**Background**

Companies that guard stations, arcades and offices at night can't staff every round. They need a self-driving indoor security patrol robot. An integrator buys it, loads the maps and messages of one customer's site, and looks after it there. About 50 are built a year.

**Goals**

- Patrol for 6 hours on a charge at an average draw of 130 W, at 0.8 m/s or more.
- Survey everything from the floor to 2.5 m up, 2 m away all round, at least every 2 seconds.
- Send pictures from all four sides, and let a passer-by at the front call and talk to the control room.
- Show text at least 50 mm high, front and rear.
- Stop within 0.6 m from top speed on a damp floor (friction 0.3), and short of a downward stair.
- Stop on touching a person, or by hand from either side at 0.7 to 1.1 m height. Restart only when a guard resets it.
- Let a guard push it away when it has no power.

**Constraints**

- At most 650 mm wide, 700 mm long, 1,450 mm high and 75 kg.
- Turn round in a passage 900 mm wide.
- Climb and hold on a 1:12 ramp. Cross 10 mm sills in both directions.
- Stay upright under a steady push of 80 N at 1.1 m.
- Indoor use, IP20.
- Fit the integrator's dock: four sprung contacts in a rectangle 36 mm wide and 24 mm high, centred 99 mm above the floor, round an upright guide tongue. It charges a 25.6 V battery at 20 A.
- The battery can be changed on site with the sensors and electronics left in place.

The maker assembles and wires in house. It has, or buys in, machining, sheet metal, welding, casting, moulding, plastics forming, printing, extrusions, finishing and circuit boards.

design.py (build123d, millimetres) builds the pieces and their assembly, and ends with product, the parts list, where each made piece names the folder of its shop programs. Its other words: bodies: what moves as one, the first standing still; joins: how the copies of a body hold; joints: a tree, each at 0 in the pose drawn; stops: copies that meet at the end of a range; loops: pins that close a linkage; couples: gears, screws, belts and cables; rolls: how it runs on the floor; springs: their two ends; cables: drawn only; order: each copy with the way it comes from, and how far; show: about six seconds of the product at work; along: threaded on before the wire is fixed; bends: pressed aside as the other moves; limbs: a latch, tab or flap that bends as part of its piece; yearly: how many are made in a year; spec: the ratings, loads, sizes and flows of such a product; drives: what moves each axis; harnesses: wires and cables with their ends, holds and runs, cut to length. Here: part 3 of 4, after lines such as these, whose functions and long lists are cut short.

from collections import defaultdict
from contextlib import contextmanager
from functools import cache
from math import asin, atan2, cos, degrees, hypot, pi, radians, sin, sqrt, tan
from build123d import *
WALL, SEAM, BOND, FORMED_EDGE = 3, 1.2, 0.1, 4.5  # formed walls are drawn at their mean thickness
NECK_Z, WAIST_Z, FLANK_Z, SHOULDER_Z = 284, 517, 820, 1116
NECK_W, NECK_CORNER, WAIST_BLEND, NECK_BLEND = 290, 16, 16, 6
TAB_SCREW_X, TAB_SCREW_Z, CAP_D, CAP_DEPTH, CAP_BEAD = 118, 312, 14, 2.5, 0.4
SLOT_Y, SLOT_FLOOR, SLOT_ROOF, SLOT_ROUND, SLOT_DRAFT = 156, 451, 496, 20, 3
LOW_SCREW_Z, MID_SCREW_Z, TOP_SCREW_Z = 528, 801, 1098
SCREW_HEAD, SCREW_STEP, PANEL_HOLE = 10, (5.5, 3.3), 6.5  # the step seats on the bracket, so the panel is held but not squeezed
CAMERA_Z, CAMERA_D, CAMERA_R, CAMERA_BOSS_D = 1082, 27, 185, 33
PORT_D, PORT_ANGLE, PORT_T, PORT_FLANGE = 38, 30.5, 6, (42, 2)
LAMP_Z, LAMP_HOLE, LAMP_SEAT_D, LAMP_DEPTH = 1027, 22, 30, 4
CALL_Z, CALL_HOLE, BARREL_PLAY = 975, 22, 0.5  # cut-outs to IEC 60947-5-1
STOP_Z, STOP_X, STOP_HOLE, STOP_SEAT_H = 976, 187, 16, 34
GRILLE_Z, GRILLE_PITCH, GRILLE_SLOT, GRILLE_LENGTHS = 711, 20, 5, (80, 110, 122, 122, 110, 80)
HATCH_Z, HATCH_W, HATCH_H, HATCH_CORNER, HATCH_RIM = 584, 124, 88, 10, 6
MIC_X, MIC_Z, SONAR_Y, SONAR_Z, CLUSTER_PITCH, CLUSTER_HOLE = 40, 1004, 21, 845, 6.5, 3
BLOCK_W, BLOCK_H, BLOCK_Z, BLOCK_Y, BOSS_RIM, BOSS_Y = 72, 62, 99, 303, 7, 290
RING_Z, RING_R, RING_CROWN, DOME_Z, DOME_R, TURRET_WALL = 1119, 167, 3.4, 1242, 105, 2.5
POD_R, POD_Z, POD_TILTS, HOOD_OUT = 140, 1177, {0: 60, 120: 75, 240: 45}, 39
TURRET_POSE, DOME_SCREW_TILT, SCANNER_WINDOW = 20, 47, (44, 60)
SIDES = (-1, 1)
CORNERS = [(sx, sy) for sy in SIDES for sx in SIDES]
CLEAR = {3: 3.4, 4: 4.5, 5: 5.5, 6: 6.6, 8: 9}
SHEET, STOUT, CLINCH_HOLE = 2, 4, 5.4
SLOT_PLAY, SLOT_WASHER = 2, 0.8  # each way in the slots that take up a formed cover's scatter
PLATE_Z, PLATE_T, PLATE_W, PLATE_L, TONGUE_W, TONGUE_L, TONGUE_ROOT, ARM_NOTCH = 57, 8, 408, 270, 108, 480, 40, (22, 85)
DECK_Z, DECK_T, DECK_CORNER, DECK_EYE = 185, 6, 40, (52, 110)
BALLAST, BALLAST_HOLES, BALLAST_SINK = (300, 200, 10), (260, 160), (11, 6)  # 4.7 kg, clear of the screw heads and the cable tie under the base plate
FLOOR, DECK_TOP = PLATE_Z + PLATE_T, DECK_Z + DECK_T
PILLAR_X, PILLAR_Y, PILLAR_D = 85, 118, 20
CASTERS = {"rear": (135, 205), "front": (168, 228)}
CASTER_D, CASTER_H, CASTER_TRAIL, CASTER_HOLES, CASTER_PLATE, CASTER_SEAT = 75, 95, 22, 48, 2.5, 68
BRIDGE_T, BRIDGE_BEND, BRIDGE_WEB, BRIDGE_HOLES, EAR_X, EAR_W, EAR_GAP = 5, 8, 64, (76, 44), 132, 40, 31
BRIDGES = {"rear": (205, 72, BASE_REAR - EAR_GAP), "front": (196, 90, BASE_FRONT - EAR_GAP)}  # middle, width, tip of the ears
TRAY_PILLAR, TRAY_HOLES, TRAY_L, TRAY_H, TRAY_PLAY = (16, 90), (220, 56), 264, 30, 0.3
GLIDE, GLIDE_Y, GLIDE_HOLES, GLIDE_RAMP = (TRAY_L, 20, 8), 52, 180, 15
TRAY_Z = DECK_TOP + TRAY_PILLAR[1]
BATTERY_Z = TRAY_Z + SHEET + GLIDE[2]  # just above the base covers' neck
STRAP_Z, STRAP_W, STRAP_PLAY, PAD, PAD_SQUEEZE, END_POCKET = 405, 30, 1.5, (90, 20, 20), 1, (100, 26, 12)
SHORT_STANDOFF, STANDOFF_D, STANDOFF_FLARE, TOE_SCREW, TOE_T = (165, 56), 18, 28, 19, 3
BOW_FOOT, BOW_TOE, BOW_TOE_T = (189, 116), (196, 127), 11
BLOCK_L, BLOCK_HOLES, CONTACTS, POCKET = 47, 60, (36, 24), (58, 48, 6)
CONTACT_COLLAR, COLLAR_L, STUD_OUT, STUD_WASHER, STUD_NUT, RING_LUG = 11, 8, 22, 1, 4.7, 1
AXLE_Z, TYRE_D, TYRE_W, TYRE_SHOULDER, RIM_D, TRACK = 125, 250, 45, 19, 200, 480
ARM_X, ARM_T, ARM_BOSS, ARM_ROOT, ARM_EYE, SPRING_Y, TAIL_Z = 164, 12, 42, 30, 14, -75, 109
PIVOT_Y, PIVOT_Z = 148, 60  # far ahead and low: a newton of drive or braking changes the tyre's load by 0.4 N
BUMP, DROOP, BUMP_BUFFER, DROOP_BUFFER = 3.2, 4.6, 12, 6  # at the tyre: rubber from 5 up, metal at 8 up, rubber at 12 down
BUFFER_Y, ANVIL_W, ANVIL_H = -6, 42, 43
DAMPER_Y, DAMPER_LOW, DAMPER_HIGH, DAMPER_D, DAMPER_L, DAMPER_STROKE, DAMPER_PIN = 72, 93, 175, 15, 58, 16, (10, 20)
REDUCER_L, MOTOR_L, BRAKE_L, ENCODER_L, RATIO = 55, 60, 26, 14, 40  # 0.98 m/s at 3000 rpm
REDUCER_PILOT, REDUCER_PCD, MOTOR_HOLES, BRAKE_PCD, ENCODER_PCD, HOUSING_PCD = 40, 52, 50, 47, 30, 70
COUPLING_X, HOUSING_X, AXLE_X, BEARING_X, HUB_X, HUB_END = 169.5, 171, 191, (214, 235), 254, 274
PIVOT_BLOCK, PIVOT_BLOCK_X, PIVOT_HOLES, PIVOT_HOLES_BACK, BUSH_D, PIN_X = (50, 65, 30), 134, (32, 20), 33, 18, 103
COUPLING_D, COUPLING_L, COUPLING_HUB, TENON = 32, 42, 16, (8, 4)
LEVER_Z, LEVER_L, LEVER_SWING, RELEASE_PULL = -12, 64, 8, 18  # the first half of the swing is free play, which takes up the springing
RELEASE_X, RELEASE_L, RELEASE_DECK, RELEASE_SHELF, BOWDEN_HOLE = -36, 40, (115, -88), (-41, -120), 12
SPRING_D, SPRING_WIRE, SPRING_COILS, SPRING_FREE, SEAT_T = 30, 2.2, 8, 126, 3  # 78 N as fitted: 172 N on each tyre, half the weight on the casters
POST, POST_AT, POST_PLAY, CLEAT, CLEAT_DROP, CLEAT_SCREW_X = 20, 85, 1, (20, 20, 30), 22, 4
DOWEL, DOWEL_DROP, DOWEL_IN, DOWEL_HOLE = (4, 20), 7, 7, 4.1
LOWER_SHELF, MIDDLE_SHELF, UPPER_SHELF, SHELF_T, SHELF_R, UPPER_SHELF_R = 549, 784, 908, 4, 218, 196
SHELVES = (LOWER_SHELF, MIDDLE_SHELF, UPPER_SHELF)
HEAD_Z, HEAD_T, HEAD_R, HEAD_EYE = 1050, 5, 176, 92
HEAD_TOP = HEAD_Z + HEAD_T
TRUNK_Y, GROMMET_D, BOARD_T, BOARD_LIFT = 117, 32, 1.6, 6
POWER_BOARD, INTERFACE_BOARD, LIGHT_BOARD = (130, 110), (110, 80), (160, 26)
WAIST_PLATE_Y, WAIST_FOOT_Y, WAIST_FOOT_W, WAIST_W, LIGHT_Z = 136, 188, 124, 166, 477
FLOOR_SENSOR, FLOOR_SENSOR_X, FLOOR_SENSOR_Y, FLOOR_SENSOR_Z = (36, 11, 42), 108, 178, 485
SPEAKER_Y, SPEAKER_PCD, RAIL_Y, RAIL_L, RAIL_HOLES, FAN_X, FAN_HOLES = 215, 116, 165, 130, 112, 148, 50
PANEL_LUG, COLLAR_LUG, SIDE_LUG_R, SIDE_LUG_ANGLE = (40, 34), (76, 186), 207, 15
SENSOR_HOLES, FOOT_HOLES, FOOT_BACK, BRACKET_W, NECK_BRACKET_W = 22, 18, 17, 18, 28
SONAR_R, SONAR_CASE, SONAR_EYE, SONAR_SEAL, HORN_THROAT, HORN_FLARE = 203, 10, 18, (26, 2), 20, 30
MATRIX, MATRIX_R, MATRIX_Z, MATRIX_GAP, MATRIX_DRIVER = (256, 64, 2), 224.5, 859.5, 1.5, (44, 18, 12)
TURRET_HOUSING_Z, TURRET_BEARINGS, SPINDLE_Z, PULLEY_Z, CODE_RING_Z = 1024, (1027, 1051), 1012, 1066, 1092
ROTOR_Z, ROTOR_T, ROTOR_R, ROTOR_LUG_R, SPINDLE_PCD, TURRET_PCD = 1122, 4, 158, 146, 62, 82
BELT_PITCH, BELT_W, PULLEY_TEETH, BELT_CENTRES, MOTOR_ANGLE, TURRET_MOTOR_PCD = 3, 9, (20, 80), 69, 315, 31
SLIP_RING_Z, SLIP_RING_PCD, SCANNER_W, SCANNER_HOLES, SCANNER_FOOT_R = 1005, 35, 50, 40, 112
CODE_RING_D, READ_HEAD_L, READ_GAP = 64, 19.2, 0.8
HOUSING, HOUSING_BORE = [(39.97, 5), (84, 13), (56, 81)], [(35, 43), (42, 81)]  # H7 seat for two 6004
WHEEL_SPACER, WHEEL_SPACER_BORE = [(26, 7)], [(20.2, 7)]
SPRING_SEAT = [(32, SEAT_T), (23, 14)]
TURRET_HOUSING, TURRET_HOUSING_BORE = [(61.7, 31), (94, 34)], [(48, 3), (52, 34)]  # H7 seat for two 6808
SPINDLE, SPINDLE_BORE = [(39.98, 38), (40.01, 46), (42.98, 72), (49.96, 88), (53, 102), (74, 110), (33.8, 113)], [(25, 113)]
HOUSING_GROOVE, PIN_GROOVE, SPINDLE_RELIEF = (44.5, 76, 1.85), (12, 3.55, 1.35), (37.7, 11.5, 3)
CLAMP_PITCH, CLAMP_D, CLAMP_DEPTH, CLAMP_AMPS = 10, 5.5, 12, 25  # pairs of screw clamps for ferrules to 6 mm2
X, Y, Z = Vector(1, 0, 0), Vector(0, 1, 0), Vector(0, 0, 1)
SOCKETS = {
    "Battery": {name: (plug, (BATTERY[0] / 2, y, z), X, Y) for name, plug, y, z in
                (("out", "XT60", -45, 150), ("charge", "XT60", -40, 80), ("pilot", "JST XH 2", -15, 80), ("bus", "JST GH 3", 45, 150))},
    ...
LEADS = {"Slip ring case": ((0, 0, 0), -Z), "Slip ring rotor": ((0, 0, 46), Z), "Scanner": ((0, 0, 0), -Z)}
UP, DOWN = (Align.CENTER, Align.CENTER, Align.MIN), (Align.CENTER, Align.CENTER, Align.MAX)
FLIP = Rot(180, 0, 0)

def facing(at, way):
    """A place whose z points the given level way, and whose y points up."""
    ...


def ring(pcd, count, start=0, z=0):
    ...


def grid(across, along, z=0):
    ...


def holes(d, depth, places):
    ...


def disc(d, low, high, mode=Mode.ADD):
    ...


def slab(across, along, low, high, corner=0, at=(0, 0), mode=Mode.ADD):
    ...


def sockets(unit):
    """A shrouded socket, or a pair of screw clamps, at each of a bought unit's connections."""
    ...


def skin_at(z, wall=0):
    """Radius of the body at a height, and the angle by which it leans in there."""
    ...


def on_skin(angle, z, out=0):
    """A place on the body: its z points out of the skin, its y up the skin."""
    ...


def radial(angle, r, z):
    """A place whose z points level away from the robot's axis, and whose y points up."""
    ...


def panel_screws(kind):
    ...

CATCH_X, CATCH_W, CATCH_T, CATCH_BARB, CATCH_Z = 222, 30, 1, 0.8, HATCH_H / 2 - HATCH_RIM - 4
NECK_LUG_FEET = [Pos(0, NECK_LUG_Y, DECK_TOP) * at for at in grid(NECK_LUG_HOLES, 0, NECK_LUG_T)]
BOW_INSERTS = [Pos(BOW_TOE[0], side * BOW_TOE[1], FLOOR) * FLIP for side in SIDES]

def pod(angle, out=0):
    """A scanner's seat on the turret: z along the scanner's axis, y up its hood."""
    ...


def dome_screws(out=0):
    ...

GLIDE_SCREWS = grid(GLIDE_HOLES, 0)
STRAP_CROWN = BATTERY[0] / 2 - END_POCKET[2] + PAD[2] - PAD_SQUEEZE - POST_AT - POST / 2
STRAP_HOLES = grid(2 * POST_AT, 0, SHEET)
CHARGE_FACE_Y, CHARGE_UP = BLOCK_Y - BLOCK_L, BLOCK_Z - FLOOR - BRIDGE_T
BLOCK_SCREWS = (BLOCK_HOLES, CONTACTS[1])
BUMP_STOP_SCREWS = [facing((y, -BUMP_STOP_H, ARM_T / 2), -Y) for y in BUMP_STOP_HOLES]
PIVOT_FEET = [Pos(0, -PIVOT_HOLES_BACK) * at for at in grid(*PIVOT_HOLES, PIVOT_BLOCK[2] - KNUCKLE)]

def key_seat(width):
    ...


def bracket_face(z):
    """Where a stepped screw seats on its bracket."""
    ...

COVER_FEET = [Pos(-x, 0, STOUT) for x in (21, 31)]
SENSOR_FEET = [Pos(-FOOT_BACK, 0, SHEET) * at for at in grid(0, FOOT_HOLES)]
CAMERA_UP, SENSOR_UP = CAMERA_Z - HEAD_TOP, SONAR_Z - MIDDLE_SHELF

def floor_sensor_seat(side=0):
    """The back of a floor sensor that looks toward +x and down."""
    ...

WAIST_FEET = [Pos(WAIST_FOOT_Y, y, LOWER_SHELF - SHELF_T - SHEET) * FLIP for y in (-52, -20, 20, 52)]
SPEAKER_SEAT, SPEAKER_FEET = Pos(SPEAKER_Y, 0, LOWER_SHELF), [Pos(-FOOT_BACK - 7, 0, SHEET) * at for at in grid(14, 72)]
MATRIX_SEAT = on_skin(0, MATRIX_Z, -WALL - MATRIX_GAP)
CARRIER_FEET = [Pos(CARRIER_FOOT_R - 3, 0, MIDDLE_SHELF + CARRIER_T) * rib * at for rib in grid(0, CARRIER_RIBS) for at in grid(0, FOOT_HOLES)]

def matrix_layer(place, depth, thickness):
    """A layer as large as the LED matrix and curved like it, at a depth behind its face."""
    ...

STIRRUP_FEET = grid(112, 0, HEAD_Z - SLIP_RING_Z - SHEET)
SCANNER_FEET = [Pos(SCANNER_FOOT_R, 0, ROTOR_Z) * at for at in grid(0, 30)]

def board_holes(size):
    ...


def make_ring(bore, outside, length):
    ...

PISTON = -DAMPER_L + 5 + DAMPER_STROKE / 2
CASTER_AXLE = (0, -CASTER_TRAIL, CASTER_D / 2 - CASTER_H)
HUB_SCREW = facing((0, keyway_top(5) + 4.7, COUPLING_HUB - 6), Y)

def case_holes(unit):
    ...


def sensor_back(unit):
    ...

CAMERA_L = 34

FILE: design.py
def make_microphones():
    up = MIC_Z - UPPER_SHELF - SENSOR_UP
    with BuildPart() as pair:
        slab(32, up + 10, 0, 10, 3, (0, up / 2 - 3))
        slab(2 * MIC_X + 16, 14, 0, 10, 3, (-MIC_X, up))
        with Locations((0, up, 10), (-2 * MIC_X, up, 10)):
            Cylinder(6, 22, align=UP)
        sensor_back("Microphones")
    return pair.part


def make_floor_sensor():
    with BuildPart() as sensor:
        slab(*FLOOR_SENSOR[:2], 0, FLOOR_SENSOR[2], 2.5)
        sensor_back("Floor sensor")
    return sensor.part


def make_display():
    with BuildPart() as display:
        matrix_layer(Location(), 0, MATRIX[2])
        slab(*MATRIX_DRIVER[:2], -MATRIX_DRIVER[2], -1.5)
        sockets("Display")
    return display.part


def make_read_head():
    with BuildPart() as head:
        slab(30, 24, 0, READ_HEAD_L, 2, (0, 8))
        sensor_back("Read head")
    return head.part


def make_turret_motor_case():
    with BuildPart() as case:
        disc(40, -32, 0)
        disc(36, -75, -32)
        disc(12, 0, 4)
        holes(6.1, 20, [(0, 0, 0)])
        holes(4, 8, ring(TURRET_MOTOR_PCD, 4, 45))
        sockets("Turret motor case")
    return case.part


def make_turret_motor_shaft():
    with BuildPart() as shaft:
        disc(6, -19.9, 34)
        slab(4, 6, 14, 34, at=(4.5, 0), mode=Mode.SUBTRACT)
    return shaft.part


def pulley_radius(teeth):
    return teeth * BELT_PITCH / (2 * pi) - 0.38  # S3M


def make_pulley(teeth, bore, hub):
    with BuildPart() as pulley:
        with BuildSketch():
            Circle(pulley_radius(teeth))
            with PolarLocations(pulley_radius(teeth) - 0.2, teeth):
                Circle(0.9, mode=Mode.SUBTRACT)
        extrude(amount=BELT_W + 1)
        disc(hub, BELT_W + 1, 18)
        if teeth == min(PULLEY_TEETH):
            for low in (-1, BELT_W + 1):
                disc(2 * pulley_radius(teeth) + 6, low, low + 1)
        Hole(bore / 2)
        holes(4, (hub - bore) / 2 + 1, [facing((hub / 2, 0, 14.5), X)])
    return pulley.part


def make_belt():
    small, large = map(pulley_radius, PULLEY_TEETH)
    wrap = asin((large - small) / BELT_CENTRES)
    with BuildPart() as belt:  # without its teeth
        for back, mode in ((1.1, Mode.ADD), (0, Mode.SUBTRACT)):
            with BuildSketch():
                a, b = ((x + (r + back) * sin(wrap), (r + back) * cos(wrap)) for x, r in ((0, large), (BELT_CENTRES, small)))
                with BuildLine():
                    ThreePointArc(a, (-large - back, 0), (a[0], -a[1]))
                    Line((a[0], -a[1]), (b[0], -b[1]))
                    ThreePointArc((b[0], -b[1]), (BELT_CENTRES + small + back, 0), b)
                    Line(b, a)
                make_face()
            extrude(amount=BELT_W, dir=Z, mode=mode)
    return belt.part


def make_lock_nut():
    with BuildPart() as nut:  # KM8
        add(make_ring(40, 58, 9))
        with PolarLocations(29, 4):
            Box(5, 6, 20, mode=Mode.SUBTRACT)
    return nut.part


def make_slip_ring_case():
    with BuildPart() as case:
        disc(44.5, 0, 2.4)
        disc(22, 2.4, 36)
        disc(8.1, 10, 36, Mode.SUBTRACT)
        holes(CLEAR[4], 3, ring(SLIP_RING_PCD, 3))
    return case.part


def make_slip_ring_rotor():
    with BuildPart() as rotor:
        disc(8, 10.05, 46)
    return rotor.part


def make_scanner():
    with BuildPart() as scanner:
        slab(SCANNER_W, SCANNER_W, 0, 35, 5)
        with BuildSketch(Plane.XZ):
            Polygon((0, 35), (24.5, 35), (24.5, 44), (22.5, 46), (21, 67), (25, 69), (25, 73), (23, 75), (0, 75), align=None)
        revolve(axis=Axis.Z)
        holes(3, 8, grid(SCANNER_HOLES, SCANNER_HOLES))
    return scanner.part


# ---------------------------------------------------------------- where each copy goes, in the order of assembly

PLACES, BODIES, HOLES = defaultdict(list), defaultdict(list, frame=[]), defaultdict(lambda: defaultdict(list))
JOINS, ORDER, JOINTS, COUPLES, DRIVES, STOPS, SPRINGS, LIMBS, ROLLING, CABLES = ([] for _ in range(10))
SLOTS, LOOPS, BENDS, BENCH = defaultdict(list), [], [], [ORDER]
TURRET = Rot(0, 0, TURRET_POSE)


def xyz(vector):
    return [round(v, 4) + 0.0 for v in vector]


def heading(place, way=Z):
    return (place * Pos(way)).position - place.position


def copy_of(piece, place, body="frame"):
    PLACES[piece].append(place)
    BODIES[body].append(f"{piece}-{len(PLACES[piece])}")
    return BODIES[body][-1]


def step(names, way, travel=60, **more):
    BENCH[-1].append({"put": list(names), **(more or {"from": xyz(way), "travel": travel})})
    return names


def put(piece, place, way=None, body="frame", travel=60, join=None, **more):
    """One copy in a step of its own; unless a way is given it comes along its own z."""
    name, = step([copy_of(piece, place, body)], heading(place) if way is None else way, travel, **more)
    if join:
        JOINS.append([name, *join])
    return name


def on_plate(name, place):
    return (TURRET.inverse() if name == "Rotor plate" else Location()) * place


def pierce(places, plates):
    for name, d in plates.items():
        HOLES[name][d] += [tuple(on_plate(name, at).position)[:2] for at in places]


def screws(size, place, pattern, body="frame", through=None, into=None, **more):
    """Screws at a pattern on a place; the plates that they pass or enter get their holes."""
    places = [place * at for at in pattern]
    piece, (d, length) = (f"Screw {size}", map(int, size[1:].split("x"))) if size[0] == "M" else (f"{size.title()} screw", (4, 8))
    pierce(places, {name: hole for name, hole in ((through, CLEAR[d]), (into, d)) if name})
    return step([copy_of(piece, at, body) for at in places], heading(places[0]), length + 2, **more)


def slot_screws(places, body="frame", slotted=None, **more):
    """Screws on washers for a cover's lugs; a slotted plate gets a slot along the x of each place."""
    for at in (on_plate(slotted, at) for at in places if slotted):
        SLOTS[slotted].append((tuple(at.position)[:2], degrees(atan2(heading(at, X).Y, heading(at, X).X))))
    step([copy_of("Slot washer", at, body) for at in places], heading(places[0]), 10, **{k: v for k, v in more.items() if k == "path"})
    screws("M4x12", Location(), [at * Pos(0, 0, SLOT_WASHER) for at in places], body, **more)


def under(pattern, drop=0):
    return [at * Pos(0, 0, -drop) * FLIP for at in pattern]


@contextmanager
def group(name, way=Z, travel=300, **more):
    BENCH.append([])
    yield
    steps = BENCH.pop()
    BENCH[-1].append({"group": name, "steps": steps})
    step(["@" + name], way, travel, **more)


def insert(place, host, body="frame"):
    put("Insert", place, body=body, travel=10, join=(host, "press"))  # knurled and melted in


def fit_lug(piece, place, way, seats, body="frame"):
    with group(f"{piece.lower()} {len(PLACES[piece]) + 1}", way, 150):
        lug = put(piece, place, body=body)
        for seat in seats:
            insert(seat, lug, body)
    return lug


def bond(cover, lugs):
    """On the bench, a fixture sets the lugs from the cover's trimmed edges and clamps each onto its tool face, so any cover fits any robot."""
    JOINS.extend([lug, cover, "glue"] for lug in lugs)


def clinch_nuts(place, pattern, host, body="frame"):
    places = [place * at for at in pattern]
    JOINS.extend([name, host, "press"] for name in step([copy_of("Clinch nut", at, body) for at in places], heading(places[0]), 4))


def grommets(host, top, thickness, spots, hole=GROMMET_D):
    for spot in spots:
        pierce([Pos(*spot)], {host[:-2]: hole})
        put(f"{'Grommet' if hole == GROMMET_D else 'Small grommet'} {thickness}", Pos(*spot, top), travel=12, join=(host, "snap"))


def bearing(size, place, way, inner, outer):
    return step([copy_of(f"Bearing {size} inner", place, inner), copy_of(f"Bearing {size} outer", place, outer)], way)


ONE = [Location()]
ENDS = {"rear": Rot(0, 0, 180), "front": Location()}
LUG_SEAT = STUD_OUT - COLLAR_L - STUD_WASHER - STUD_NUT
STRAPS = {hand: facing((side * (POST_AT + POST / 2), 0, STRAP_Z), X * side) for hand, side in zip(("left", "right"), SIDES)}


def fit_casters():
    for (end, turn), piece, way in zip(ENDS.items(), ("Caster bridge", "Front caster bridge"), SIDES):
        middle, _, tip = BRIDGES[end]
        place, pattern = turn * Pos(0, middle, FLOOR), grid(*BRIDGE_HOLES, BRIDGE_T)
        bridge = put(piece, place)
        screws("M6x12", place, pattern[:2] if end == "rear" else pattern, into="Base plate")
        for hand, side in zip(("left", "right"), SIDES):
            put("Bumper", turn * Pos(side * EAR_X, tip, CASTER_H + BRIDGE_T / 2), Y * way, join=(bridge, "glue"))
            top = Pos(side * CASTERS[end][0], way * CASTERS[end][1], CASTER_H)
            swivel, wheel, axle = f"{end} {hand} swivel", f"{end} {hand} caster", top * facing(CASTER_AXLE, X)
            *_, wheels = step([copy_of("Caster plate", top), copy_of("Caster fork", top, swivel), copy_of("Caster wheels", axle, wheel)], -Z)
            screws("M6x16", top, grid(CASTER_HOLES, CASTER_HOLES, BRIDGE_T))
            for row in SIDES:
                nuts = [copy_of("Caster nut", top * Pos(row * CASTER_HOLES / 2, 0) * at) for at in under(grid(0, CASTER_HOLES), CASTER_PLATE)]
                step(nuts, None, path=[[0, 0, -9.5], [row * 14, 0, 0], [0, 0, -90]])
            JOINTS.append({"name": swivel, "type": "hinge", "on": "frame", "moves": swivel, "at": xyz(top.position - Z * 20), "axis": xyz(Z)})
            JOINTS.append({"name": wheel, "type": "hinge", "on": swivel, "moves": wheel, "at": xyz(axle.position), "axis": xyz(X)})
            ROLLING.append([wheel, wheels])
    block = facing((0, -CHARGE_FACE_Y, BLOCK_Z), -Y)
    with group("charging block"):
        body = put("Charge block", block)
        for at, lug in zip(grid(*CONTACTS, -STUD_OUT), (50, -50, 0, 0)):
            pin = block * at * Rot(0, 0, lug)
            put("Contact pin", pin, travel=80, join=(body, "press"))
            put("Stud washer", pin * Pos(0, 0, STUD_OUT - COLLAR_L) * FLIP)
            put("Stud nut", pin * Pos(0, 0, LUG_SEAT + STUD_NUT) * FLIP)
        put("Charge bracket", Rot(0, 0, 270) * Pos(CHARGE_FACE_Y, 0, FLOOR + BRIDGE_T), Y)
        screws("M4x12", block, under(grid(*BLOCK_SCREWS), STOUT))
    screws("M6x16", Pos(0, -BRIDGES["rear"][0], FLOOR), grid(*BRIDGE_HOLES, BRIDGE_T + STOUT)[:2], into="Base plate")


def axle_station(side, x):
    return Plane((side * x, 0, AXLE_Z), x_dir=Y, z_dir=X * side).location

def fit_drive(hand, side):
    arm, wheel, rotor, release, out = f"{hand} arm", f"{hand} wheel", f"{hand} rotor", f"{hand} brake lever", X * side
    on_axle = lambda x: axle_station(side, x)
    on_pivot = lambda x: Pos(0, PIVOT_Y, PIVOT_Z - AXLE_Z) * on_axle(x)
    middle, motor_x = side * (ARM_X + ARM_T / 2), ARM_X - REDUCER_L
    brake_x, block = motor_x - MOTOR_L, Pos(side * PIVOT_BLOCK_X, PIVOT_Y, PIVOT_Z)
    quarter = Rot(0, 0, 90)
    hubs = on_axle(COUPLING_X) * quarter, on_axle(COUPLING_X + COUPLING_L) * Rot(0, 180, 0)
    pierce([Pos(middle, 0)], {"Base plate": 4})
    buffer = put("Droop buffer", Pos(middle, 0, FLOOR))
    with group(f"{hand} drive"):
        lever = put("Swing arm", facing((middle - ARM_T / 2, 0, AXLE_Z), X), body=arm)
        put("Pivot pin", on_pivot(PIN_X), -out, arm)
        put("End washer", on_pivot(ARM_X + ARM_T), body=arm)
        screws("M8x16", on_pivot(ARM_X + ARM_T + STOUT), ONE, arm)
        put("Spring seat", Pos(middle, SPRING_Y, TAIL_Z), body=arm)
        screws("M5x20", Pos(middle, SPRING_Y, TAIL_Z + SPRING_SEAT[-1][1]), ONE, arm)
        _, output, sun = step([copy_of("Reducer case", on_axle(ARM_X), arm), copy_of("Reducer output", on_axle(ARM_X) * quarter, wheel),
                               copy_of("Reducer input", on_axle(ARM_X), rotor)], -out)
        screws("M5x20", on_axle(ARM_X + ARM_T), ring(REDUCER_PCD, 4, 45), arm)
        motor = step([copy_of("Wheel motor stator", on_axle(motor_x), arm), copy_of("Wheel motor rotor", on_axle(motor_x), rotor)], -out)
        screws("M4x12", on_axle(motor_x), under(grid(MOTOR_HOLES, MOTOR_HOLES), 6), arm)
        # The shaft's flat turns the brake disc, which floats along it between the brake's two friction faces
        brake, yoke, _ = step([copy_of("Brake body", on_axle(brake_x), arm), copy_of("Brake lever", on_axle(brake_x), release),
                               copy_of("Brake disc", on_axle(brake_x - 9), rotor)], -out)
        screws("M3x25", on_axle(brake_x), under(ring(BRAKE_PCD, 3, 60), BRAKE_L - 6), arm)
        _, code = step([copy_of("Encoder case", on_axle(brake_x - BRAKE_L), arm), copy_of("Encoder disc", on_axle(brake_x - BRAKE_L - 9), rotor)], -out)
        screws("M3x8", on_axle(brake_x - BRAKE_L), under(ring(ENCODER_PCD, 2, 90), 3), arm)
        JOINS.extend([hub, motor[1], "press"] for hub in (sun, code))  # each bought hub slides on, and its own screw grips the flat
        put("Coupling hub", hubs[0], body=wheel)
        put("Set screw", hubs[0] * HUB_SCREW, body=wheel)
        put("Bearing housing", on_axle(HOUSING_X), body=arm)
        screws("M5x20", on_axle(HOUSING_X + HOUSING[1][1]), ring(HOUSING_PCD, 4), arm)
        with group(f"{hand} axle", out, 120):
            axle = put("Axle", on_axle(AXLE_X), body=wheel)
            for x, way in zip(BEARING_X, (-out, out)):
                JOINS.append([bearing(6004, on_axle(x), way, wheel, arm)[0], axle, "press"])
            put("Key 5", on_axle(AXLE_X) * key_seat(5), body=wheel)
            put("Coupling hub", hubs[1], body=wheel)
            put("Set screw", hubs[1] * HUB_SCREW, body=wheel)
            put("Coupling slider", hubs[0], -out, wheel)
        put("Circlip 42", on_axle(HOUSING_X + HOUSING_GROOVE[1]), body=arm)
        with group(f"{hand} pivot", -out, 80):
            bore = put("Pivot block", block)
            for face in SIDES:
                put("Pivot bush", block * facing((face * PIVOT_BLOCK[0] / 2, 0, 0), X * face), join=(bore, "press"))
        put("Pivot clip", on_pivot(PIN_X + PIN_GROOVE[1] + 0.03), -Y, arm, 25)
    screws("M6x20", block, PIVOT_FEET, into="Base plate")
    JOINTS.append({"name": arm, "type": "hinge", "on": "frame", "moves": arm, "at": xyz(on_pivot(PIVOT_BLOCK_X).position), "axis": xyz(X),
                   "range": [-BUMP, DROOP]})  # the floor holds it against the spring; it drops only into a dip
    JOINTS.append({"name": wheel, "type": "hinge", "on": arm, "moves": wheel, "at": xyz(on_axle(BEARING_X[1]).position), "axis": xyz(X)})
    JOINTS.append({"name": rotor, "type": "hinge", "on": arm, "moves": rotor, "at": xyz(on_axle(motor_x).position), "axis": xyz(X)})
    JOINTS.append({"name": release, "type": "hinge", "on": arm, "moves": release, "at": xyz(on_axle(brake_x + LEVER_Z).position), "axis": xyz(Z * -side),
                   "range": [0, LEVER_SWING]})
    COUPLES.append({"follows": release, "drive": "brake release", "ratio": LEVER_SWING / RELEASE_PULL, "cable": True})
    STOPS.append({"joint": release, "at": 0, "between": [yoke, brake]})
    COUPLES.append({"follows": rotor, "drive": wheel, "ratio": RATIO, "between": [sun, output], "unit": True})
    DRIVES.append({"joint": wheel, "by": motor, "rated": 8, "peak": 16, "speed": 450, "brake": True})  # the driver's limits; 0.32 N m x 40 x 0.85 is 10.9
    STOPS.append({"joint": arm, "at": DROOP, "between": [lever, buffer]})
    spring = put("Spring", Pos(middle, SPRING_Y, TAIL_Z + SEAT_T))
    SPRINGS.append({"copy": spring, "from": ["frame", [middle, SPRING_Y, DECK_Z - SEAT_T]], "to": [arm, [middle, SPRING_Y, TAIL_Z + SEAT_T]]})


def fit_damper(hand, side):
    """It is stiff as it extends, so the springs can't heave the body off its casters, and soft as the wheel rises."""
    body, rod, face = f"{hand} damper", f"{hand} damper rod", ARM_X + ARM_T
    high, low = ([side * (face + DAMPER_PIN[1] / 2), DAMPER_Y, z] for z in (DAMPER_HIGH, DAMPER_LOW))
    step([copy_of("Damper body", Pos(*high), body), copy_of("Damper rod", Pos(*high), rod)], X * side)
    for z, carrier in ((DAMPER_HIGH, "frame"), (DAMPER_LOW, f"{hand} arm")):
        put("Damper screw", facing((side * (face + DAMPER_PIN[1]), DAMPER_Y, z), X * side), body=carrier)
    JOINTS.append({"name": body, "type": "hinge", "on": "frame", "moves": body, "at": high, "axis": xyz(X)})
    JOINTS.append({"name": rod, "type": "slide", "on": body, "moves": rod, "at": xyz(Vector(high) + Z * PISTON), "axis": xyz(Z)})
    LOOPS.append({"between": [rod, f"{hand} arm"], "at": low, "axis": xyz(X)})


def fit_wheel(hand, side):
    wheel = f"{hand} wheel"
    put("Wheel spacer", axle_station(side, HUB_X - WHEEL_SPACER[0][1]), body=wheel)
    put("Key 6", axle_station(side, AXLE_X) * key_seat(6), body=wheel)
    _, tyre = step([copy_of(part, axle_station(side, (TRACK - TYRE_W) / 2), wheel) for part in ("Wheel", "Tyre")], X * side, 80)
    put("End washer", axle_station(side, HUB_END), body=wheel)
    screws("M8x16", axle_station(side, HUB_END + STOUT), ONE, wheel)
    ROLLING.append([wheel, tyre])


def fit_case(unit, place, host):
    put(unit, place)
    screws("M4x8", place, case_holes(unit), into=host)


def fit_deck():
    top, pillars, posts = Pos(0, 0, DECK_TOP), grid(2 * PILLAR_X, 2 * PILLAR_Y), grid(2 * POST_AT, 2 * POST_AT)
    step([copy_of("Pillar", Pos(0, 0, FLOOR) * at) for at in pillars], Z, 200)
    screws("M6x20", Pos(0, 0, PLATE_Z), under(pillars), through="Base plate")
    with group("deck"):
        deck = put("Deck", Pos(0, 0, DECK_Z))
        for k, (hand, side) in enumerate(zip(("left", "right"), SIDES), 1):
            middle = Pos(side * (ARM_X + ARM_T / 2), 0, DECK_Z)
            buffer, stop = Pos(0, BUFFER_Y) * middle * FLIP, middle * facing((-ARM_T / 2, 0, 0), X)
            pierce([buffer], {"Deck": 4})
            BENDS.append([put("Bump buffer", buffer), f"Swing arm-{k}"])
            STOPS.append({"joint": f"{hand} arm", "at": -BUMP, "between": [f"Swing arm-{k}", put("Bump stop", stop, -Z)]})
            screws("M5x16", stop, BUMP_STOP_SCREWS, into="Deck")
            put("Spring seat", Pos(0, SPRING_Y) * middle * FLIP)
            screws("M5x20", Pos(0, SPRING_Y) * middle, under(ONE, SPRING_SEAT[-1][1]), into="Deck")
        step([copy_of("Tray pillar", top * at) for at in grid(*TRAY_HOLES)], Z)
        screws("M6x16", Pos(0, 0, DECK_Z), under(grid(*TRAY_HOLES)), through="Deck")
        with group("battery tray", travel=60):
            put("Battery tray", Pos(0, 0, TRAY_Z))
            for rail in grid(0, 2 * GLIDE_Y, TRAY_Z + SHEET):
                put("Battery rail", rail)
                screws("M4x8", rail, under(GLIDE_SCREWS, SHEET))
        screws("M6x12", Pos(0, 0, TRAY_Z), grid(*TRAY_HOLES, SHEET))
        step([copy_of("Post", top * at) for at in posts], Z)
        screws("M5x20", Pos(0, 0, DECK_Z), under(posts), through="Deck")
        grommets(deck, DECK_TOP, DECK_T, [(sx * DECK_EYE[0], sy * DECK_EYE[1]) for sx, sy in CORNERS])
        grommets(deck, DECK_TOP, DECK_T, [RELEASE_DECK], BOWDEN_HOLE)
    screws("M6x16", top, pillars, through="Deck")
    step([copy_of("Slot nut", strap * hole * Pos(0, 0, -SHEET)) for strap in STRAPS.values() for hole in STRAP_HOLES], Z, HEAD_Z - STRAP_Z)
    for sx, sy in CORNERS:
        bracket = Pos(sx * TAB_SCREW_X, sy * (NECK_W / 2 - 6), DECK_TOP) * Rot(0, 0, 90 * sy)
        put("Neck bracket", bracket)
        screws("M4x10", bracket, COVER_FEET, into="Deck")


def fit_strap(hand):
    place = STRAPS[hand]
    with group(f"{hand} strap", heading(place), 200):
        strap = put("Battery strap", place)
        put("Strap pad", place * Pos(0, 0, STRAP_CROWN), -heading(place), join=(strap, "glue"))
    step([copy_of("Stud washer", place * at) for at in STRAP_HOLES], heading(place))
    screws("M5x8", place * Pos(0, 0, STUD_WASHER), STRAP_HOLES)


def fit_lug_nuts():
    nuts = [copy_of("Stud nut", pin * Pos(0, 0, LUG_SEAT - RING_LUG) * FLIP) for pin in PLACES["Contact pin"]]  # on the charging leads' lugs
    step(nuts, None, path=[[0, 12, 0], [0, 0, 100], [0, -150, 0]])


def fit_battery():
    """It slides in level from the right, against the left strap. To change it, only the right flank, waist side and strap come off."""
    put("Battery", Pos(0, 0, BATTERY_Z), X, travel=450)
    fit_strap("right")


def fit_cleats(top):
    cleats = [Pos(sx * (POST_AT + POST / 2 + CLEAT[0] / 2), sy * POST_AT, top - SHELF_T) * Rot(0, 0, 90 - 90 * sx) for sx, sy in CORNERS]
    for (sx, _), cleat in zip(CORNERS, cleats):
        slot = cleat * facing((-CLEAT[0] / 2, 0, -CLEAT_DROP), X)
        put("Slot nut", slot, Z, travel=HEAD_Z - top + 50)
        with group(f"cleat {len(PLACES['Shelf cleat']) + 1}", X * sx, 60):
            block = put("Shelf cleat", cleat)
            put("Dowel", cleat * facing((DOWEL_IN - CLEAT[0] / 2, 0, -DOWEL_DROP), -X), join=(block, "press"))  # sets the height in the post's cross hole
        screws("M5x25", slot * Pos(0, 0, CLEAT[0]), ONE)
    return [cleat * Pos(CLEAT_SCREW_X, 0, SHELF_T) for cleat in cleats]


def fit_board(piece, size, place, host, length):
    """A board on clinched standoffs, whose feet lie the given length under it."""
    feet = [place * at * Pos(0, 0, -length) for at in board_holes(size)]
    pierce(feet, {host[:-2]: 4.2})
    for name in step([copy_of(f"Standoff {length}", at) for at in feet], -heading(place), 12):
        JOINS.append([name, host, "press"])
    put(piece, place, travel=8)
    screws("M3x8", place * Pos(0, 0, BOARD_T), board_holes(size))


def fit_cover_brackets(piece, z, seat, host, kinds):
    for turn, kind in kinds:
        for angle in (angle for angle, height in panel_screws(kind) if height == z):
            place = Rot(0, 0, turn + angle) * Pos(bracket_face(z).X, 0, seat) * (FLIP if seat > z else Location())
            put(piece, place)
            screws("M4x8", place, COVER_FEET, into=host)


def fit_sensor(unit, angle, r, host, shift=0):
    """A sensor on its angle bracket, looking out at an angle with its back at a radius."""
    top, piece, up = {"Head plate": (HEAD_TOP, "Camera bracket", CAMERA_UP), "Middle shelf": (MIDDLE_SHELF, "Sensor bracket", SENSOR_UP),
                      "Upper shelf": (UPPER_SHELF, "Sensor bracket", SENSOR_UP)}[host]
    back = radial(angle, r, top + up) * Pos(shift, 0, 0)
    bracket = back * facing((0, 0, up), X).inverse()
    with group(f"{unit.lower()} {len(PLACES[unit]) + 1}", Z if r > 0 else -heading(back), 120):
        sensor = put(unit, back)
        put(piece, bracket, -heading(back))
        screws("M3x8", back, under(grid(SENSOR_HOLES, 0), SHEET))
        if unit == "Sonar":
            for eye in grid(2 * SONAR_Y, 0, SONAR_CASE):
                put("Sonar seal", back * eye, join=(sensor, "glue"))
    screws("M4x6", bracket, SENSOR_FEET, into=host)


def fit_display(angle):
    turn = Rot(0, 0, angle)
    with group(f"display {len(PLACES['Display']) + 1}", travel=120):
        carrier = put("Display carrier", turn)
        put("Display", turn * MATRIX_SEAT, join=(carrier, "glue"))
    screws("M4x8", turn, CARRIER_FEET, into="Middle shelf")


def fit_brake_release(place):
    """One Bowden cable draws both brakes' levers together: its sheath ends on the right one and its wire on the left."""
    body, knob = step([copy_of("Release body", place), copy_of("Release knob", place, "brake release")], heading(place))
    put("Panel nut M22", place * Pos(0, 0, -SHEET) * FLIP, travel=45)
    JOINTS.append({"name": "brake release", "type": "slide", "on": "frame", "moves": "brake release", "at": xyz(place.position), "axis": xyz(heading(place)),
                   "range": [0, RELEASE_PULL], "holds_by": [knob, body], "after": {"hatch": 30}})
    STOPS.extend({"joint": "brake release", "at": at, "between": [knob, body]} for at in (0, RELEASE_PULL))
    lever = ARM_X - REDUCER_L - MOTOR_L + LEVER_Z
    way = [["frame", xyz((place * Pos(-3, 0, -RELEASE_L)).position), xyz(Y)], *[["frame", [*RELEASE_SHELF, z], xyz(-Z)] for z in (LOWER_SHELF + 2, LOWER_SHELF - 20)],
           ["frame", [POST_AT, -TRUNK_Y, NECK_Z + 40], [0.6, 0.15, -0.8]], *[["frame", [*RELEASE_DECK, z], xyz(-Z)] for z in (DECK_TOP + 10, DECK_Z - 3)]]
    sheath = [*way, ["right brake lever", [lever + 2, -LEVER_L, AXLE_Z], xyz(-X)]]
    nipple = ["brake release", xyz((place * Pos(-3, 0, -RELEASE_PULL - 12)).position), xyz(Y)]
    CABLES.append({"d": 5, "finish": "black rubber", "through": sheath})
    CABLES.append({"d": 1.5, "finish": "steel", "through": [nipple, *sheath, ["left brake lever", [-lever, -LEVER_L, AXLE_Z], xyz(-X)]]})


def fit_panel_unit(unit, place, thread, wall=WALL):
    put(unit, place)
    put(f"Panel nut M{thread}", place * Pos(0, 0, -wall) * FLIP, travel=45)


@contextmanager
def shelf_group(name, top):
    """A shelf is fitted out on the bench, then slid down the posts onto its cleats."""
    cleats = fit_cleats(top)
    with group(name.lower(), travel=HEAD_Z - top + 120):
        host = put(name, Pos(0, 0, top - SHELF_T))
        grommets(host, top, SHELF_T, [(sx * POST_AT, sy * TRUNK_Y) for sx, sy in CORNERS])
        yield host
    screws("M5x12", Location(), cleats, through=name)


def fit_shelves():
    flanks = [(0, "lower flank"), (180, "lower flank")]
    with shelf_group("Lower shelf", LOWER_SHELF) as host:
        fit_board("Power board", POWER_BOARD, Pos(0, 0, LOWER_SHELF + BOARD_LIFT), host, 10)
        fit_cover_brackets("Cover bracket", LOW_SCREW_Z, LOWER_SHELF - SHELF_T, "Lower shelf", flanks + [(90, "front"), (270, "rear")])
        for end, turn in (("rear", 270), ("front", 90)):
            place = Rot(0, 0, turn)
            with group(f"{end} waist light", -Z, 100):
                bracket = put("Waist bracket", place)
                fit_board("Light board", LIGHT_BOARD, radial(turn, WAIST_PLATE_Y + 8, LIGHT_Z), bracket, 8)
                for seat in (place * floor_sensor_seat(side) for side in SIDES):
                    put("Floor sensor", seat)
                    screws("M3x8", seat, under(grid(SENSOR_HOLES, 0), SHEET))
            screws("M4x6", place, WAIST_FEET, into="Lower shelf")
        place = Pos(0, RAIL_Y, LOWER_SHELF)
        rail = put("Rail", place)
        screws("M4x6", place, grid(RAIL_HOLES, 0, 1), into="Lower shelf")
        for unit, x in (("Safety relay", -39), ("Contactor", -7), ("Contactor", 32)):
            put(unit, Pos(x, 0) * place, X, travel=RAIL_L, join=(rail, "clamp"))  # their spring clips are left undrawn
        fit_case("Amplifier", Pos(-160, 0, LOWER_SHELF) * Rot(0, 0, 90), "Lower shelf")
        place = Rot(0, 0, 270) * SPEAKER_SEAT
        with group("speaker bracket", travel=60):
            clinch_nuts(radial(270, SPEAKER_Y, GRILLE_Z), under(ring(SPEAKER_PCD, 4, 45), SHEET), put("Speaker bracket", place))
        screws("M4x6", place, SPEAKER_FEET, into="Lower shelf")
        controls = radial(270, SPEAKER_Y, HATCH_Z)
        fit_panel_unit("Breaker", controls, 22, SHEET)
        fit_panel_unit("Reset button", controls * Pos(-RELEASE_X, 0), 22, SHEET)
        fit_brake_release(controls * Pos(RELEASE_X, 0))
        grommets(host, LOWER_SHELF, SHELF_T, [RELEASE_SHELF], BOWDEN_HOLE)
        put("Speaker", radial(270, SPEAKER_Y, GRILLE_Z))
        screws("M4x8", radial(270, SPEAKER_Y, GRILLE_Z), ring(SPEAKER_PCD, 4, 45, 3))
    with shelf_group("Middle shelf", MIDDLE_SHELF):
        fit_cover_brackets("Cover bracket", MID_SCREW_Z, MIDDLE_SHELF, "Middle shelf", flanks)
        fit_case("Computer", Pos(0, 0, MIDDLE_SHELF), "Middle shelf")
        for side in SIDES:
            place = Rot(0, 0, 90 - 90 * side) * Pos(FAN_X, 0, MIDDLE_SHELF)
            pierce([place], {"Middle shelf": 57})
            put("Fan", place)
            screws("M4x8", place, grid(FAN_HOLES, FAN_HOLES, 3), into="Middle shelf")
            fit_sensor("Sonar", 90 - 90 * side, SONAR_R, "Middle shelf")
            fit_display(90 * side)
    with shelf_group("Upper shelf", UPPER_SHELF) as host:
        fit_board("Interface board", INTERFACE_BOARD, Pos(0, 30, UPPER_SHELF + BOARD_LIFT), host, 10)
        fit_case("Network switch", Pos(0, -140, UPPER_SHELF), "Upper shelf")
        fit_case("Router", Pos(-140, 0, UPPER_SHELF) * Rot(0, 0, 90), "Upper shelf")
        fit_case("Turret driver", Pos(140, 0, UPPER_SHELF) * Rot(0, 0, 90), "Upper shelf")
        fit_sensor("Microphones", 90, 156, "Upper shelf", MIC_X)


def fit_head():
    level = lambda z: TURRET * Pos(0, 0, z)
    motor = Rot(0, 0, MOTOR_ANGLE) * Pos(BELT_CENTRES, 0, HEAD_Z)
    with group("head"):
        host = put("Head plate", Pos(0, 0, HEAD_Z))
        grommets(host, HEAD_TOP, HEAD_T, [(0, -HEAD_EYE), (0, HEAD_EYE), (-HEAD_EYE, 0), (HEAD_EYE, 0)])
        put("Turret housing", Pos(0, 0, TURRET_HOUSING_Z))
        bearing(6808, level(TURRET_BEARINGS[0]), Z, "turret", "frame")
        put("Turret spacer", level(TURRET_BEARINGS[0] + 7))
        with group("spindle", travel=130):  # it stands on its flange while a sleeve presses the upper bearing on by its inner ring
            spindle = put("Spindle", level(SPINDLE_Z), body="turret")
            put("Code ring", level(CODE_RING_Z), -Z, "turret", 100, (spindle, "glue"))
            large = put("Large pulley", level(PULLEY_Z), -Z, "turret", 100)
            put("Set screw", level(PULLEY_Z) * facing((SPINDLE[2][0] / 2 + 5, 0, 14.5), X), body="turret")
            put("Bearing retainer", Pos(0, 0, TURRET_HOUSING_Z + TURRET_HOUSING[-1][1]), -Z)
            JOINS.append([bearing(6808, level(TURRET_BEARINGS[1]), -Z, "turret", "frame")[0], spindle, "press"])
            bush = put("Slip ring driver", level(SLIP_RING_Z + 39), -Z, "turret", join=(spindle, "press"))
        screws("M4x12", Pos(0, 0, HEAD_Z), under(ring(TURRET_PCD, 4)), through="Head plate")
        put("Wave spring", level(TURRET_BEARINGS[0] - 4), -Z, "turret")
        put("Lock nut", level(TURRET_BEARINGS[0] - 13), -Z, "turret")
        drive = step([copy_of("Turret motor case", motor), copy_of("Turret motor shaft", motor, "pinion")], -Z)
        step([copy_of("Slot washer", motor * at) for at in ring(TURRET_MOTOR_PCD, 4, 45, HEAD_T)], Z, 10)
        screws("M4x12", motor, ring(TURRET_MOTOR_PCD, 4, 45, HEAD_T + 0.8))
        small = put("Small pulley", motor * Pos(0, 0, PULLEY_Z - HEAD_Z), body="pinion")
        put("Set screw", motor * facing((7.5, 0, PULLEY_Z - HEAD_Z + 14.5), X), body="pinion")
        belt = put("Belt", Rot(0, 0, MOTOR_ANGLE) * Pos(0, 0, PULLEY_Z + 0.5), travel=80)
        stirrup = Rot(0, 0, 45) * Pos(0, 0, SLIP_RING_Z)
        with group("slip ring", -Z, 100):
            clinch_nuts(stirrup, under(ring(SLIP_RING_PCD, 3), SHEET), put("Slip ring stirrup", stirrup))
            _, rotor = step([copy_of("Slip ring case", stirrup), copy_of("Slip ring rotor", stirrup, "turret")], Z)
            screws("panel", stirrup, ring(SLIP_RING_PCD, 3, z=2.4))  # low heads, since the spindle turns over them
        JOINS.append([rotor, bush, "press"])
        screws("M4x6", stirrup, under(STIRRUP_FEET), into="Head plate")
        fit_sensor("Read head", 315, -CODE_RING_D / 2 - READ_GAP - READ_HEAD_L, "Head plate")
        for angle, front in ((0, CAMERA_R), (90 - PORT_ANGLE, 168), (90, 180), (90 + PORT_ANGLE, 168), (180, CAMERA_R), (270, CAMERA_R)):
            fit_sensor("Camera", angle, front - CAMERA_L, "Head plate")
        fit_cover_brackets("Shoulder bracket", TOP_SCREW_Z, HEAD_TOP, "Head plate", [(0, "upper flank"), (180, "upper flank")])
    screws("M5x20", Pos(0, 0, HEAD_TOP), grid(2 * POST_AT, 2 * POST_AT), through="Head plate")
    JOINTS.append({"name": "turret", "type": "hinge", "on": "frame", "moves": "turret", "at": [0, 0, HEAD_Z], "axis": xyz(Z)})
    JOINTS.append({"name": "pinion", "type": "hinge", "on": "frame", "moves": "pinion", "at": xyz(motor.position), "axis": xyz(Z)})
    COUPLES.append({"follows": "pinion", "drive": "turret", "between": [small, large], "belt": belt})
    DRIVES.append({"joint": "turret", "by": drive, "rated": 1.5, "peak": 3, "speed": 360})  # 0.4 N m x 4 x 0.95


def fit_base_covers():
    """Each slides on until its nose blocks touch the safety edges, and is screwed down there."""
    screws("stepped", Pos(0, 0, DECK_TOP + SCREW_STEP[1]), grid(2 * BOW_FOOT[0], 2 * BOW_FOOT[1]), into="Deck")
    for end, turn in ENDS.items():
        out, feet = heading(turn, Y), [turn * Pos(side * SHORT_STANDOFF[0], SHORT_STANDOFF[1], DECK_TOP) for side in SIDES]
        screws("stepped", Location(), [foot * Pos(0, -TOE_SCREW, SCREW_STEP[1]) for foot in feet], into="Deck")
        with group(f"{end} base cover", out, 330):
            cover = put(f"{end.title()} base cover", Location())
            lugs = [put("Short standoff", foot, -Z, travel=250) for foot in feet]
            lugs += [put("Nose block", turn * Pos(side * EAR_X, BRIDGES[end][2], CASTER_H + BRIDGE_T / 2), -Z, travel=90) for side in SIDES]
            bond(cover, [*lugs, put("Neck lug", turn, -out, travel=160)])
            if end == "rear":
                put("Contact bezel", Location(), out, join=(cover, "glue"))
        slot_screws([turn * at for at in NECK_LUG_FEET], into="Deck", path=[[0, 0, NECK_Z + 20 - DECK_TOP], xyz(out * 250)])


def fit_wheel_covers():
    """Each slides in through its arch. Two screws under the base plate free it, with all other covers in place."""
    for hand, turn in (("left", Rot(0, 0, 180)), ("right", Location())):
        with group(f"{hand} wheel cover", heading(turn, X), 130):
            cover = put("Wheel cover", turn)
            bond(cover, [fit_lug("Wheel cover bow", turn, -heading(turn, X), [turn * at for at in BOW_INSERTS])])
        screws("M4x16", turn, [at * Pos(0, 0, PLATE_T) for at in BOW_INSERTS], through="Base plate")


def fit_waist():
    below = LOWER_SHELF - SHELF_T
    for hand, turn in (("left", Rot(0, 0, 180)), ("right", Location())):
        places, seat = [turn * Rot(0, 0, side * SIDE_LUG_ANGLE) for side in SIDES], Pos(SIDE_LUG_R, 0, below)
        with group(f"{hand} waist side", heading(turn, X), 220):
            cover = put("Waist side", turn)
            corners = [put(piece, turn, -heading(turn, X), join=(cover, "glue")) for piece in ("Mirrored corner tab", "Corner tab")]
            bond(cover, [fit_lug("Side lug", place, -heading(place, X), [place * seat]) for place in places])
        slot_screws([Pos((place * seat).position + Z * SHELF_T) for place in places], slotted="Lower shelf")
        for side, corner in zip(SIDES, corners):
            tab = turn * facing((TAB_SCREW_X, side * NECK_W / 2, TAB_SCREW_Z), Y * side)
            screws("panel", tab * Pos(0, 0, -CAP_DEPTH), ONE)
            put("Screw cap", tab, travel=10, join=(corner, "snap"))
    for end, turn in ENDS.items():
        places = [turn * Pos(side * COLLAR_LUG[0], COLLAR_LUG[1], below) for side in SIDES]
        with group(f"{end} collar", heading(turn, Y), 220):
            cover = put("Waist collar", turn)
            put("Light diffuser", turn * Pos(0, SLOT_Y, SLOT_FLOOR) * Rot(0, 0, 90), heading(turn, Y), travel=90, join=(cover, "glue"))
            bond(cover, [fit_lug("Collar lug", place, Z, [place]) for place in places])
        slot_screws([place * Pos(0, 0, SHELF_T) * Rot(0, 0, 90) for place in places], slotted="Lower shelf")


def fit_hatch(turn, frame):
    """It pulls off its two catches to bare the main switch, the reset and the brake release, none of which moves without the guard's key."""
    hatch, catches = put("Hatch", turn, heading(turn, X), "hatch"), {"lower catch": 6, "upper catch": 5}
    for side, name in zip(SIDES, catches):
        z = HATCH_Z + side * (CATCH_Z - CATCH_T / 2)
        root, half = skin_at(z, WALL + 1.2)[0], CATCH_W / 2 + 1
        LIMBS.append({"name": name, "of": hatch, "box": [[CATCH_X - 5, -half, z - 2], [root, half, z + 2]],
                      "at": xyz((turn * Pos(root, 0, z)).position), "axis": xyz(heading(turn, Y * -side)), "range": [0, catches[name]]})
    JOINTS.append({"name": "hatch", "type": "slide", "on": "frame", "moves": "hatch", "at": xyz((turn * Pos(CATCH_X, 0, HATCH_Z)).position),
                   "axis": xyz(heading(turn, X)), "range": [0, 30], "comes_out": True, "holds_by": ["lower catch", frame],
                   "after": catches})  # the pull itself bends the catches over their ramps
    STOPS.append({"joint": "hatch", "at": 0, "between": [hatch, frame]})


def fit_panels():
    for kind, angle in (("rear", 270), ("front", 90)):
        turn = Rot(0, 0, angle)
        out = heading(turn, X)
        with group(f"{kind} panel", out, 220):
            panel = put(f"{kind.title()} panel", turn)
            ledge = put("Window ledge", turn, -out, travel=100, join=(panel, "glue"))
            put("Display window", turn, out, join=(ledge, "glue"))
            for side in SIDES:
                put("Panel lug", Rot(0, 0, angle + 45 * side), -out, travel=100, join=(panel, "glue"))
            fit_panel_unit("Lamp", on_skin(angle, LAMP_Z, -LAMP_DEPTH), LAMP_HOLE)
            if kind == "front":
                fit_panel_unit("Call button", on_skin(angle, CALL_Z, -1), CALL_HOLE)
                for port in (on_skin(angle + side * PORT_ANGLE, CAMERA_Z, -PORT_T - 0.3) for side in SIDES):
                    put("Port window", port, -heading(port), join=(panel, "glue"))
            else:
                frame = put("Hatch frame", turn, -out, travel=150, join=(panel, "glue"))
                fit_hatch(turn, frame)
        for at, z in panel_screws(kind):
            screws("stepped", on_skin(angle + at, z), ONE)
    for hand, angle in (("left", 180), ("right", 0)):
        turn = Rot(0, 0, angle)
        out = heading(turn, X)
        with group(f"{hand} flank", out, 220):
            lower = put("Lower flank", turn)
            strip = put("Joint strip", turn, -out, travel=100, join=(lower, "glue"))
            put("Upper flank", turn, out, travel=150, join=(strip, "glue"))
            fit_panel_unit("Lamp", on_skin(angle, LAMP_Z, -LAMP_DEPTH), LAMP_HOLE)
            fit_panel_unit("Stop button", radial(angle, STOP_X, STOP_Z), STOP_HOLE)
        for at, z in panel_screws("lower flank") + panel_screws("upper flank"):
            screws("stepped", on_skin(angle + at, z), ONE)


def fit_turret():
    seat = ROTOR_Z + ROTOR_T
    lugs, hub = ring(2 * ROTOR_LUG_R, 3, 60, seat), TURRET * Rot(0, 0, -30) * Pos(0, 62, seat)
    with group("turret"):
        cover = put("Turret ring", TURRET, body="turret")
        bond(cover, [fit_lug("Turret rib", TURRET * Rot(0, 0, angle + 60), -Z, [TURRET * at for at in ends], "turret")
                     for angle, *ends in zip(POD_TILTS, under(lugs), dome_screws(-TURRET_WALL - BOND))])
        for angle, tilt in POD_TILTS.items():
            place = TURRET * pod(angle)
            with group(f"scanner {tilt}", path=[xyz(heading(place) * -90), [0, 0, -150]]):
                bracket = TURRET * Rot(0, 0, angle)
                clinch_nuts(bracket * Pos(0, 0, ROTOR_T + SHEET), SCANNER_FEET, put(f"Scanner bracket {tilt}", bracket, body="turret"), "turret")
                put("Scanner", place, body="turret")
                screws("M3x8", place, under(grid(SCANNER_HOLES, SCANNER_HOLES), SHEET), "turret")
        with group("rotor", -Z):
            put("Rotor plate", TURRET * Pos(0, 0, ROTOR_Z), body="turret")
            put("Scanner hub", hub, body="turret")
            screws("M4x8", hub, case_holes("Scanner hub"), "turret", into="Rotor plate")
        slot_screws([TURRET * at for at in under(lugs, ROTOR_T)], "turret", "Rotor plate")
        screws("M4x8", TURRET, under([Rot(0, 0, angle) * at for angle in POD_TILTS for at in SCANNER_FEET]), "turret", through="Rotor plate")
        for angle, tilt in POD_TILTS.items():
            put(f"Scanner hood {tilt}", TURRET, heading(TURRET * pod(angle)), "turret", 110, (cover, "glue"))
    screws("M4x12", TURRET, ring(SPINDLE_PCD, 4, 15, seat), "turret", through="Rotor plate")
    put("Dome", TURRET, body="turret")
    for place in dome_screws():
        screws("panel", TURRET * place, ONE, "turret")


# Screws between metal pieces are set with medium thread locker, which is no join here
# Those that touch plastics get none: they have a dry nylon patch
put("Base plate", Pos(0, 0, PLATE_Z))
put("Ballast plate", Pos(0, 0, PLATE_Z) * FLIP)
screws("M6x12", Pos(0, 0, PLATE_Z) * FLIP, grid(*BALLAST_HOLES, BALLAST[2] - BALLAST_SINK[1]), into="Base plate")
fit_case("Wheel driver", Pos(0, 84, FLOOR), "Base plate")
fit_case("Inertial unit", Pos(0, -75, FLOOR), "Base plate")
fit_drive("left", -1)
fit_drive("right", 1)
fit_casters()
fit_deck()
fit_damper("left", -1)
fit_damper("right", 1)
fit_wheel("left", -1)
fit_wheel("right", 1)
fit_shelves()
fit_head()
fit_strap("left")
fit_lug_nuts()
fit_base_covers()
fit_battery()
fit_waist()
fit_panels()
fit_turret()
fit_wheel_covers()


# ---------------------------------------------------------------- wiring

PINS = {
    "Power board": {"J1": "GND +24V", "J2": "GND WHEELS", "J3": "TURRET GND" + " SAFETY GND" * 3, "J4": "COMPUTER GND",
                    "J5": "+AUX GND", "J6": "+AUX GND +AUX GND", "J7": "+12V GND +5V GND"},
    "Interface board": {"J1": "+12V GND +5V GND", "J4": "CALL GND +BUTTON RING", "J5": "RX TX GND", "J6": "SCANNERS GND",
                        **{f"J{k}": (f"+TRUNK{k} LIGHTS +TRUNK{k} FANS +TRUNK{k} LAMPS +TRUNK{k} LAMPS +DISPLAY{k} GND TEXT{k} GND "
                                     f"+SENSORS{k} TRIGGER{k} ECHO{k} GND +SENSORS{k} FLOOR{k}A GND +SENSORS{k} FLOOR{k}B GND") for k in (2, 3)}},
    "Light board": {"J1": "+12V LIGHTS"},
}
# Rails: 25.6 V (29.2 on the dock) from the battery through the 20 A breaker, on AWG12, XT60 and 25 A screw clamps: 16 A without end,
# 21 A for seconds. Behind the power board's fuses: wheels 15 A, turret 3 A, computer 5 A, two converters of 5 A for 12 V and 5 V,
# and one of 0.42 A that holds SAFETY, the rail of the safety relay and the contactor coils, at 24 V.
# 12 V and 5 V reach the interface board behind 4 A, on AWG20 and 10 A contacts; amplifier, switch and router share 2 A on AWG22.
# The interface board fuses every branch: each trunk's 12 V and sensors 0.5 A, each display 2 A, call button 0.5 A, scanners 1.5 A.
# Wheel motors, brakes and encoders: wheel driver, by the six drive leads; its supply by "Drive supply", its commands by "Wheel bus".
# It ramps at 0.8 m/s2 at most, well under the 1.8 that would lift a pair of casters; peak torque is for steps only.
# Turret motor and read head: turret driver, by "Turret motor" and "Front data".
# Stop buttons, brake release and the four safety edges: two channels in series on the safety relay, by "Drive supply". Two of its
# volt-free outputs each switch SAFETY onto a contactor's coil, which returns to GND; the contactors lie in series in both drive rails.
# The third takes the wheel driver's enable away, and the signal contact tells the computer.
# Only the keyed reset starts it again, and only if both contactors' mirror contacts show them open.
# Battery: reports charge, current and docking to the computer, by the second cable of "Wheel bus".
# Fans, lights, lamps, displays, sonars and floor sensors: interface board, by the two signal trunks.
# Cameras, microphones and inertial unit: computer, by USB. Scanners: 12 V behind 1.5 A, and Ethernet, through the slip ring and their hub.
HARNESSES = []
POSTS = {"A": (1, 1), "B": (-1, 1), "C": (1, -1), "D": (-1, -1)}

TIE_OUT, TIE_LANE, CONTROL_D = 4, 5.5, {2: 3.5, 3: 3.5, 4: 3.9}
FLANK_LEAD = 320  # a service loop: a flank is plugged in while it stands 200 off


def terminal(place, at, out, **words):
    return {**words, "at": xyz((place * Pos(at)).position), "out": xyz(heading(place, out))}


def end(name):
    """A name such as Fan-1:supply stands for a bought unit's socket or lead, a stud, or a board's header."""
    copy, socket = name.split(":")
    unit, k = copy.rsplit("-", 1)
    place = PLACES[unit][int(k) - 1]
    if unit in PINS:
        return {"board": copy, "ref": socket}
    if unit == "Contact pin":
        return terminal(place, (0, 0, LUG_SEAT), Y, on=copy, by="ring M5", row=xyz(-heading(place)))
    if unit in LEADS:
        return terminal(place, *LEADS[unit], on=copy, by=socket)
    plug, at, out, row = SOCKETS[unit][socket]
    words = {"pitch": CLAMP_PITCH, "amps": CLAMP_AMPS} if plug == "ferrule" else {"keyed": "label"}
    if unit == "Battery":
        words["after"] = "@right strap"
    return terminal(place, at, out, on=copy, by=plug, row=xyz(heading(place, row)), **words)


def post_tie(name):
    """A name such as A610 stands for a tie on post A at that height; a small letter takes the post's inner lane."""
    (sx, sy), lane = POSTS[name[0].upper()], TIE_LANE if name[0].isupper() else -TIE_LANE
    out = TIE_OUT + (2 if name[0] == "A" else 0)  # the drive supply is the thickest bundle
    return {"tie": f"Post-{CORNERS.index((sx, sy)) + 1}", "at": [sx * (POST_AT + lane), sy * (POST_AT + POST / 2 + out), int(name[1:])], "along": xyz(Z)}


def climb(post, *heights):
    """A run along a post from tie to tie, led through the grommet of each shelf on its way."""
    run = [f"{post}{heights[0]}"]
    x, y, _ = post_tie(run[0])["at"]
    for a, b in zip(heights, heights[1:]):
        eyes = [[x, (TRUNK_Y - 5) * y / abs(y), z] for z in SHELVES if (z - a) * (z - b) < 0]
        run += [abs(b - a) + (7 if eyes else 1), *eyes, f"{post}{b}"]
    return run


def arches(height, lengths):
    """Branches that leave a tie on post A upward and arch over to the units on the rail."""
    return [sleeved(f"A{height}", length, [POST_AT - 15, TRUNK_Y + 5, height + 22], socket) for socket, length in lengths.items()]


def sleeved(*run):
    return {"via": list(run), "cover": "braid"}


def bridge(plate, at, along):
    """A tie round the web between two holes in a plate."""
    pierce([Pos(Vector(at) + Z.cross(along) * 5 * side) for side in SIDES], {plate: CLEAR[5]})
    return {"tie": plate + "-1", "at": list(at), "along": xyz(along)}


def harness(name, after, runs, wires=(), cables=(), **holds):
    stops = [stop for run in runs for stop in (run["via"] if isinstance(run, dict) else run) if isinstance(stop, str) and stop not in holds]
    HARNESSES.append({"name": name, "after": after, "ends": {stop: end(stop) for stop in stops if ":" in stop}, "runs": runs,
                      "holds": {**holds, **{stop: post_tie(stop) for stop in stops if ":" not in stop}}, "wires": list(wires), "cables": list(cables)})


def colour(net, pin):
    return "black" if net == "GND" else "red" if net[0] == "+" else ("orange", "white", "yellow", "blue", "green", "grey", "violet", "brown")[pin % 8]


def wires(nets, a, b, size, amps, first=(1, 1)):
    """Wires side by side, from the given first pin at each end on."""
    return [[net, f"{a}.{first[0] + k}", f"{b}.{first[1] + k}", f"{size} {colour(net, k)}", amps] for k, net in enumerate(nets.split())]


def in_series(net, source, *contacts):
    """A loop from pin 1 of the source through each contact, in at pin 1 and out at pin 2, and back to pin 2."""
    ends = [source, *contacts, source]
    return [wire for k, (a, b) in enumerate(zip(ends, ends[1:])) for wire in wires(f"{net}{k}", a, b, "AWG24", 0.05, (1 + (a != source), 1 + (b == source)))]


def cable(kind, a, b, nets="", amps=0.3, first=(1, 1)):
    cores = [[net, str(first[0] + k), str(first[1] + k), colour(net, k), amps] for k, net in enumerate(nets.split())]
    d = 4 if "Cat" in kind else CONTROL_D[len(cores)] if "control" in kind else 3.2
    return {"kind": kind, "d": d, "from": a, "to": b, **({"cores": cores} if cores else {"amps": amps})}


def control(nets, a, b, amps, first=(1, 1)):
    return cable(f"{len(nets.split())}x0.14 control cable", a, b, nets, amps, first)


def lead(name, after, run, nets, size, amps=0.3):
    """A harness without branches: of single wires if size is a gauge, else of one cable."""
    ends = run[0], run[-1]
    harness(name, after, [run], *([wires(nets, *ends, size, amps)] if "AWG" in size else [(), [cable(size, *ends, nets, amps)]]))
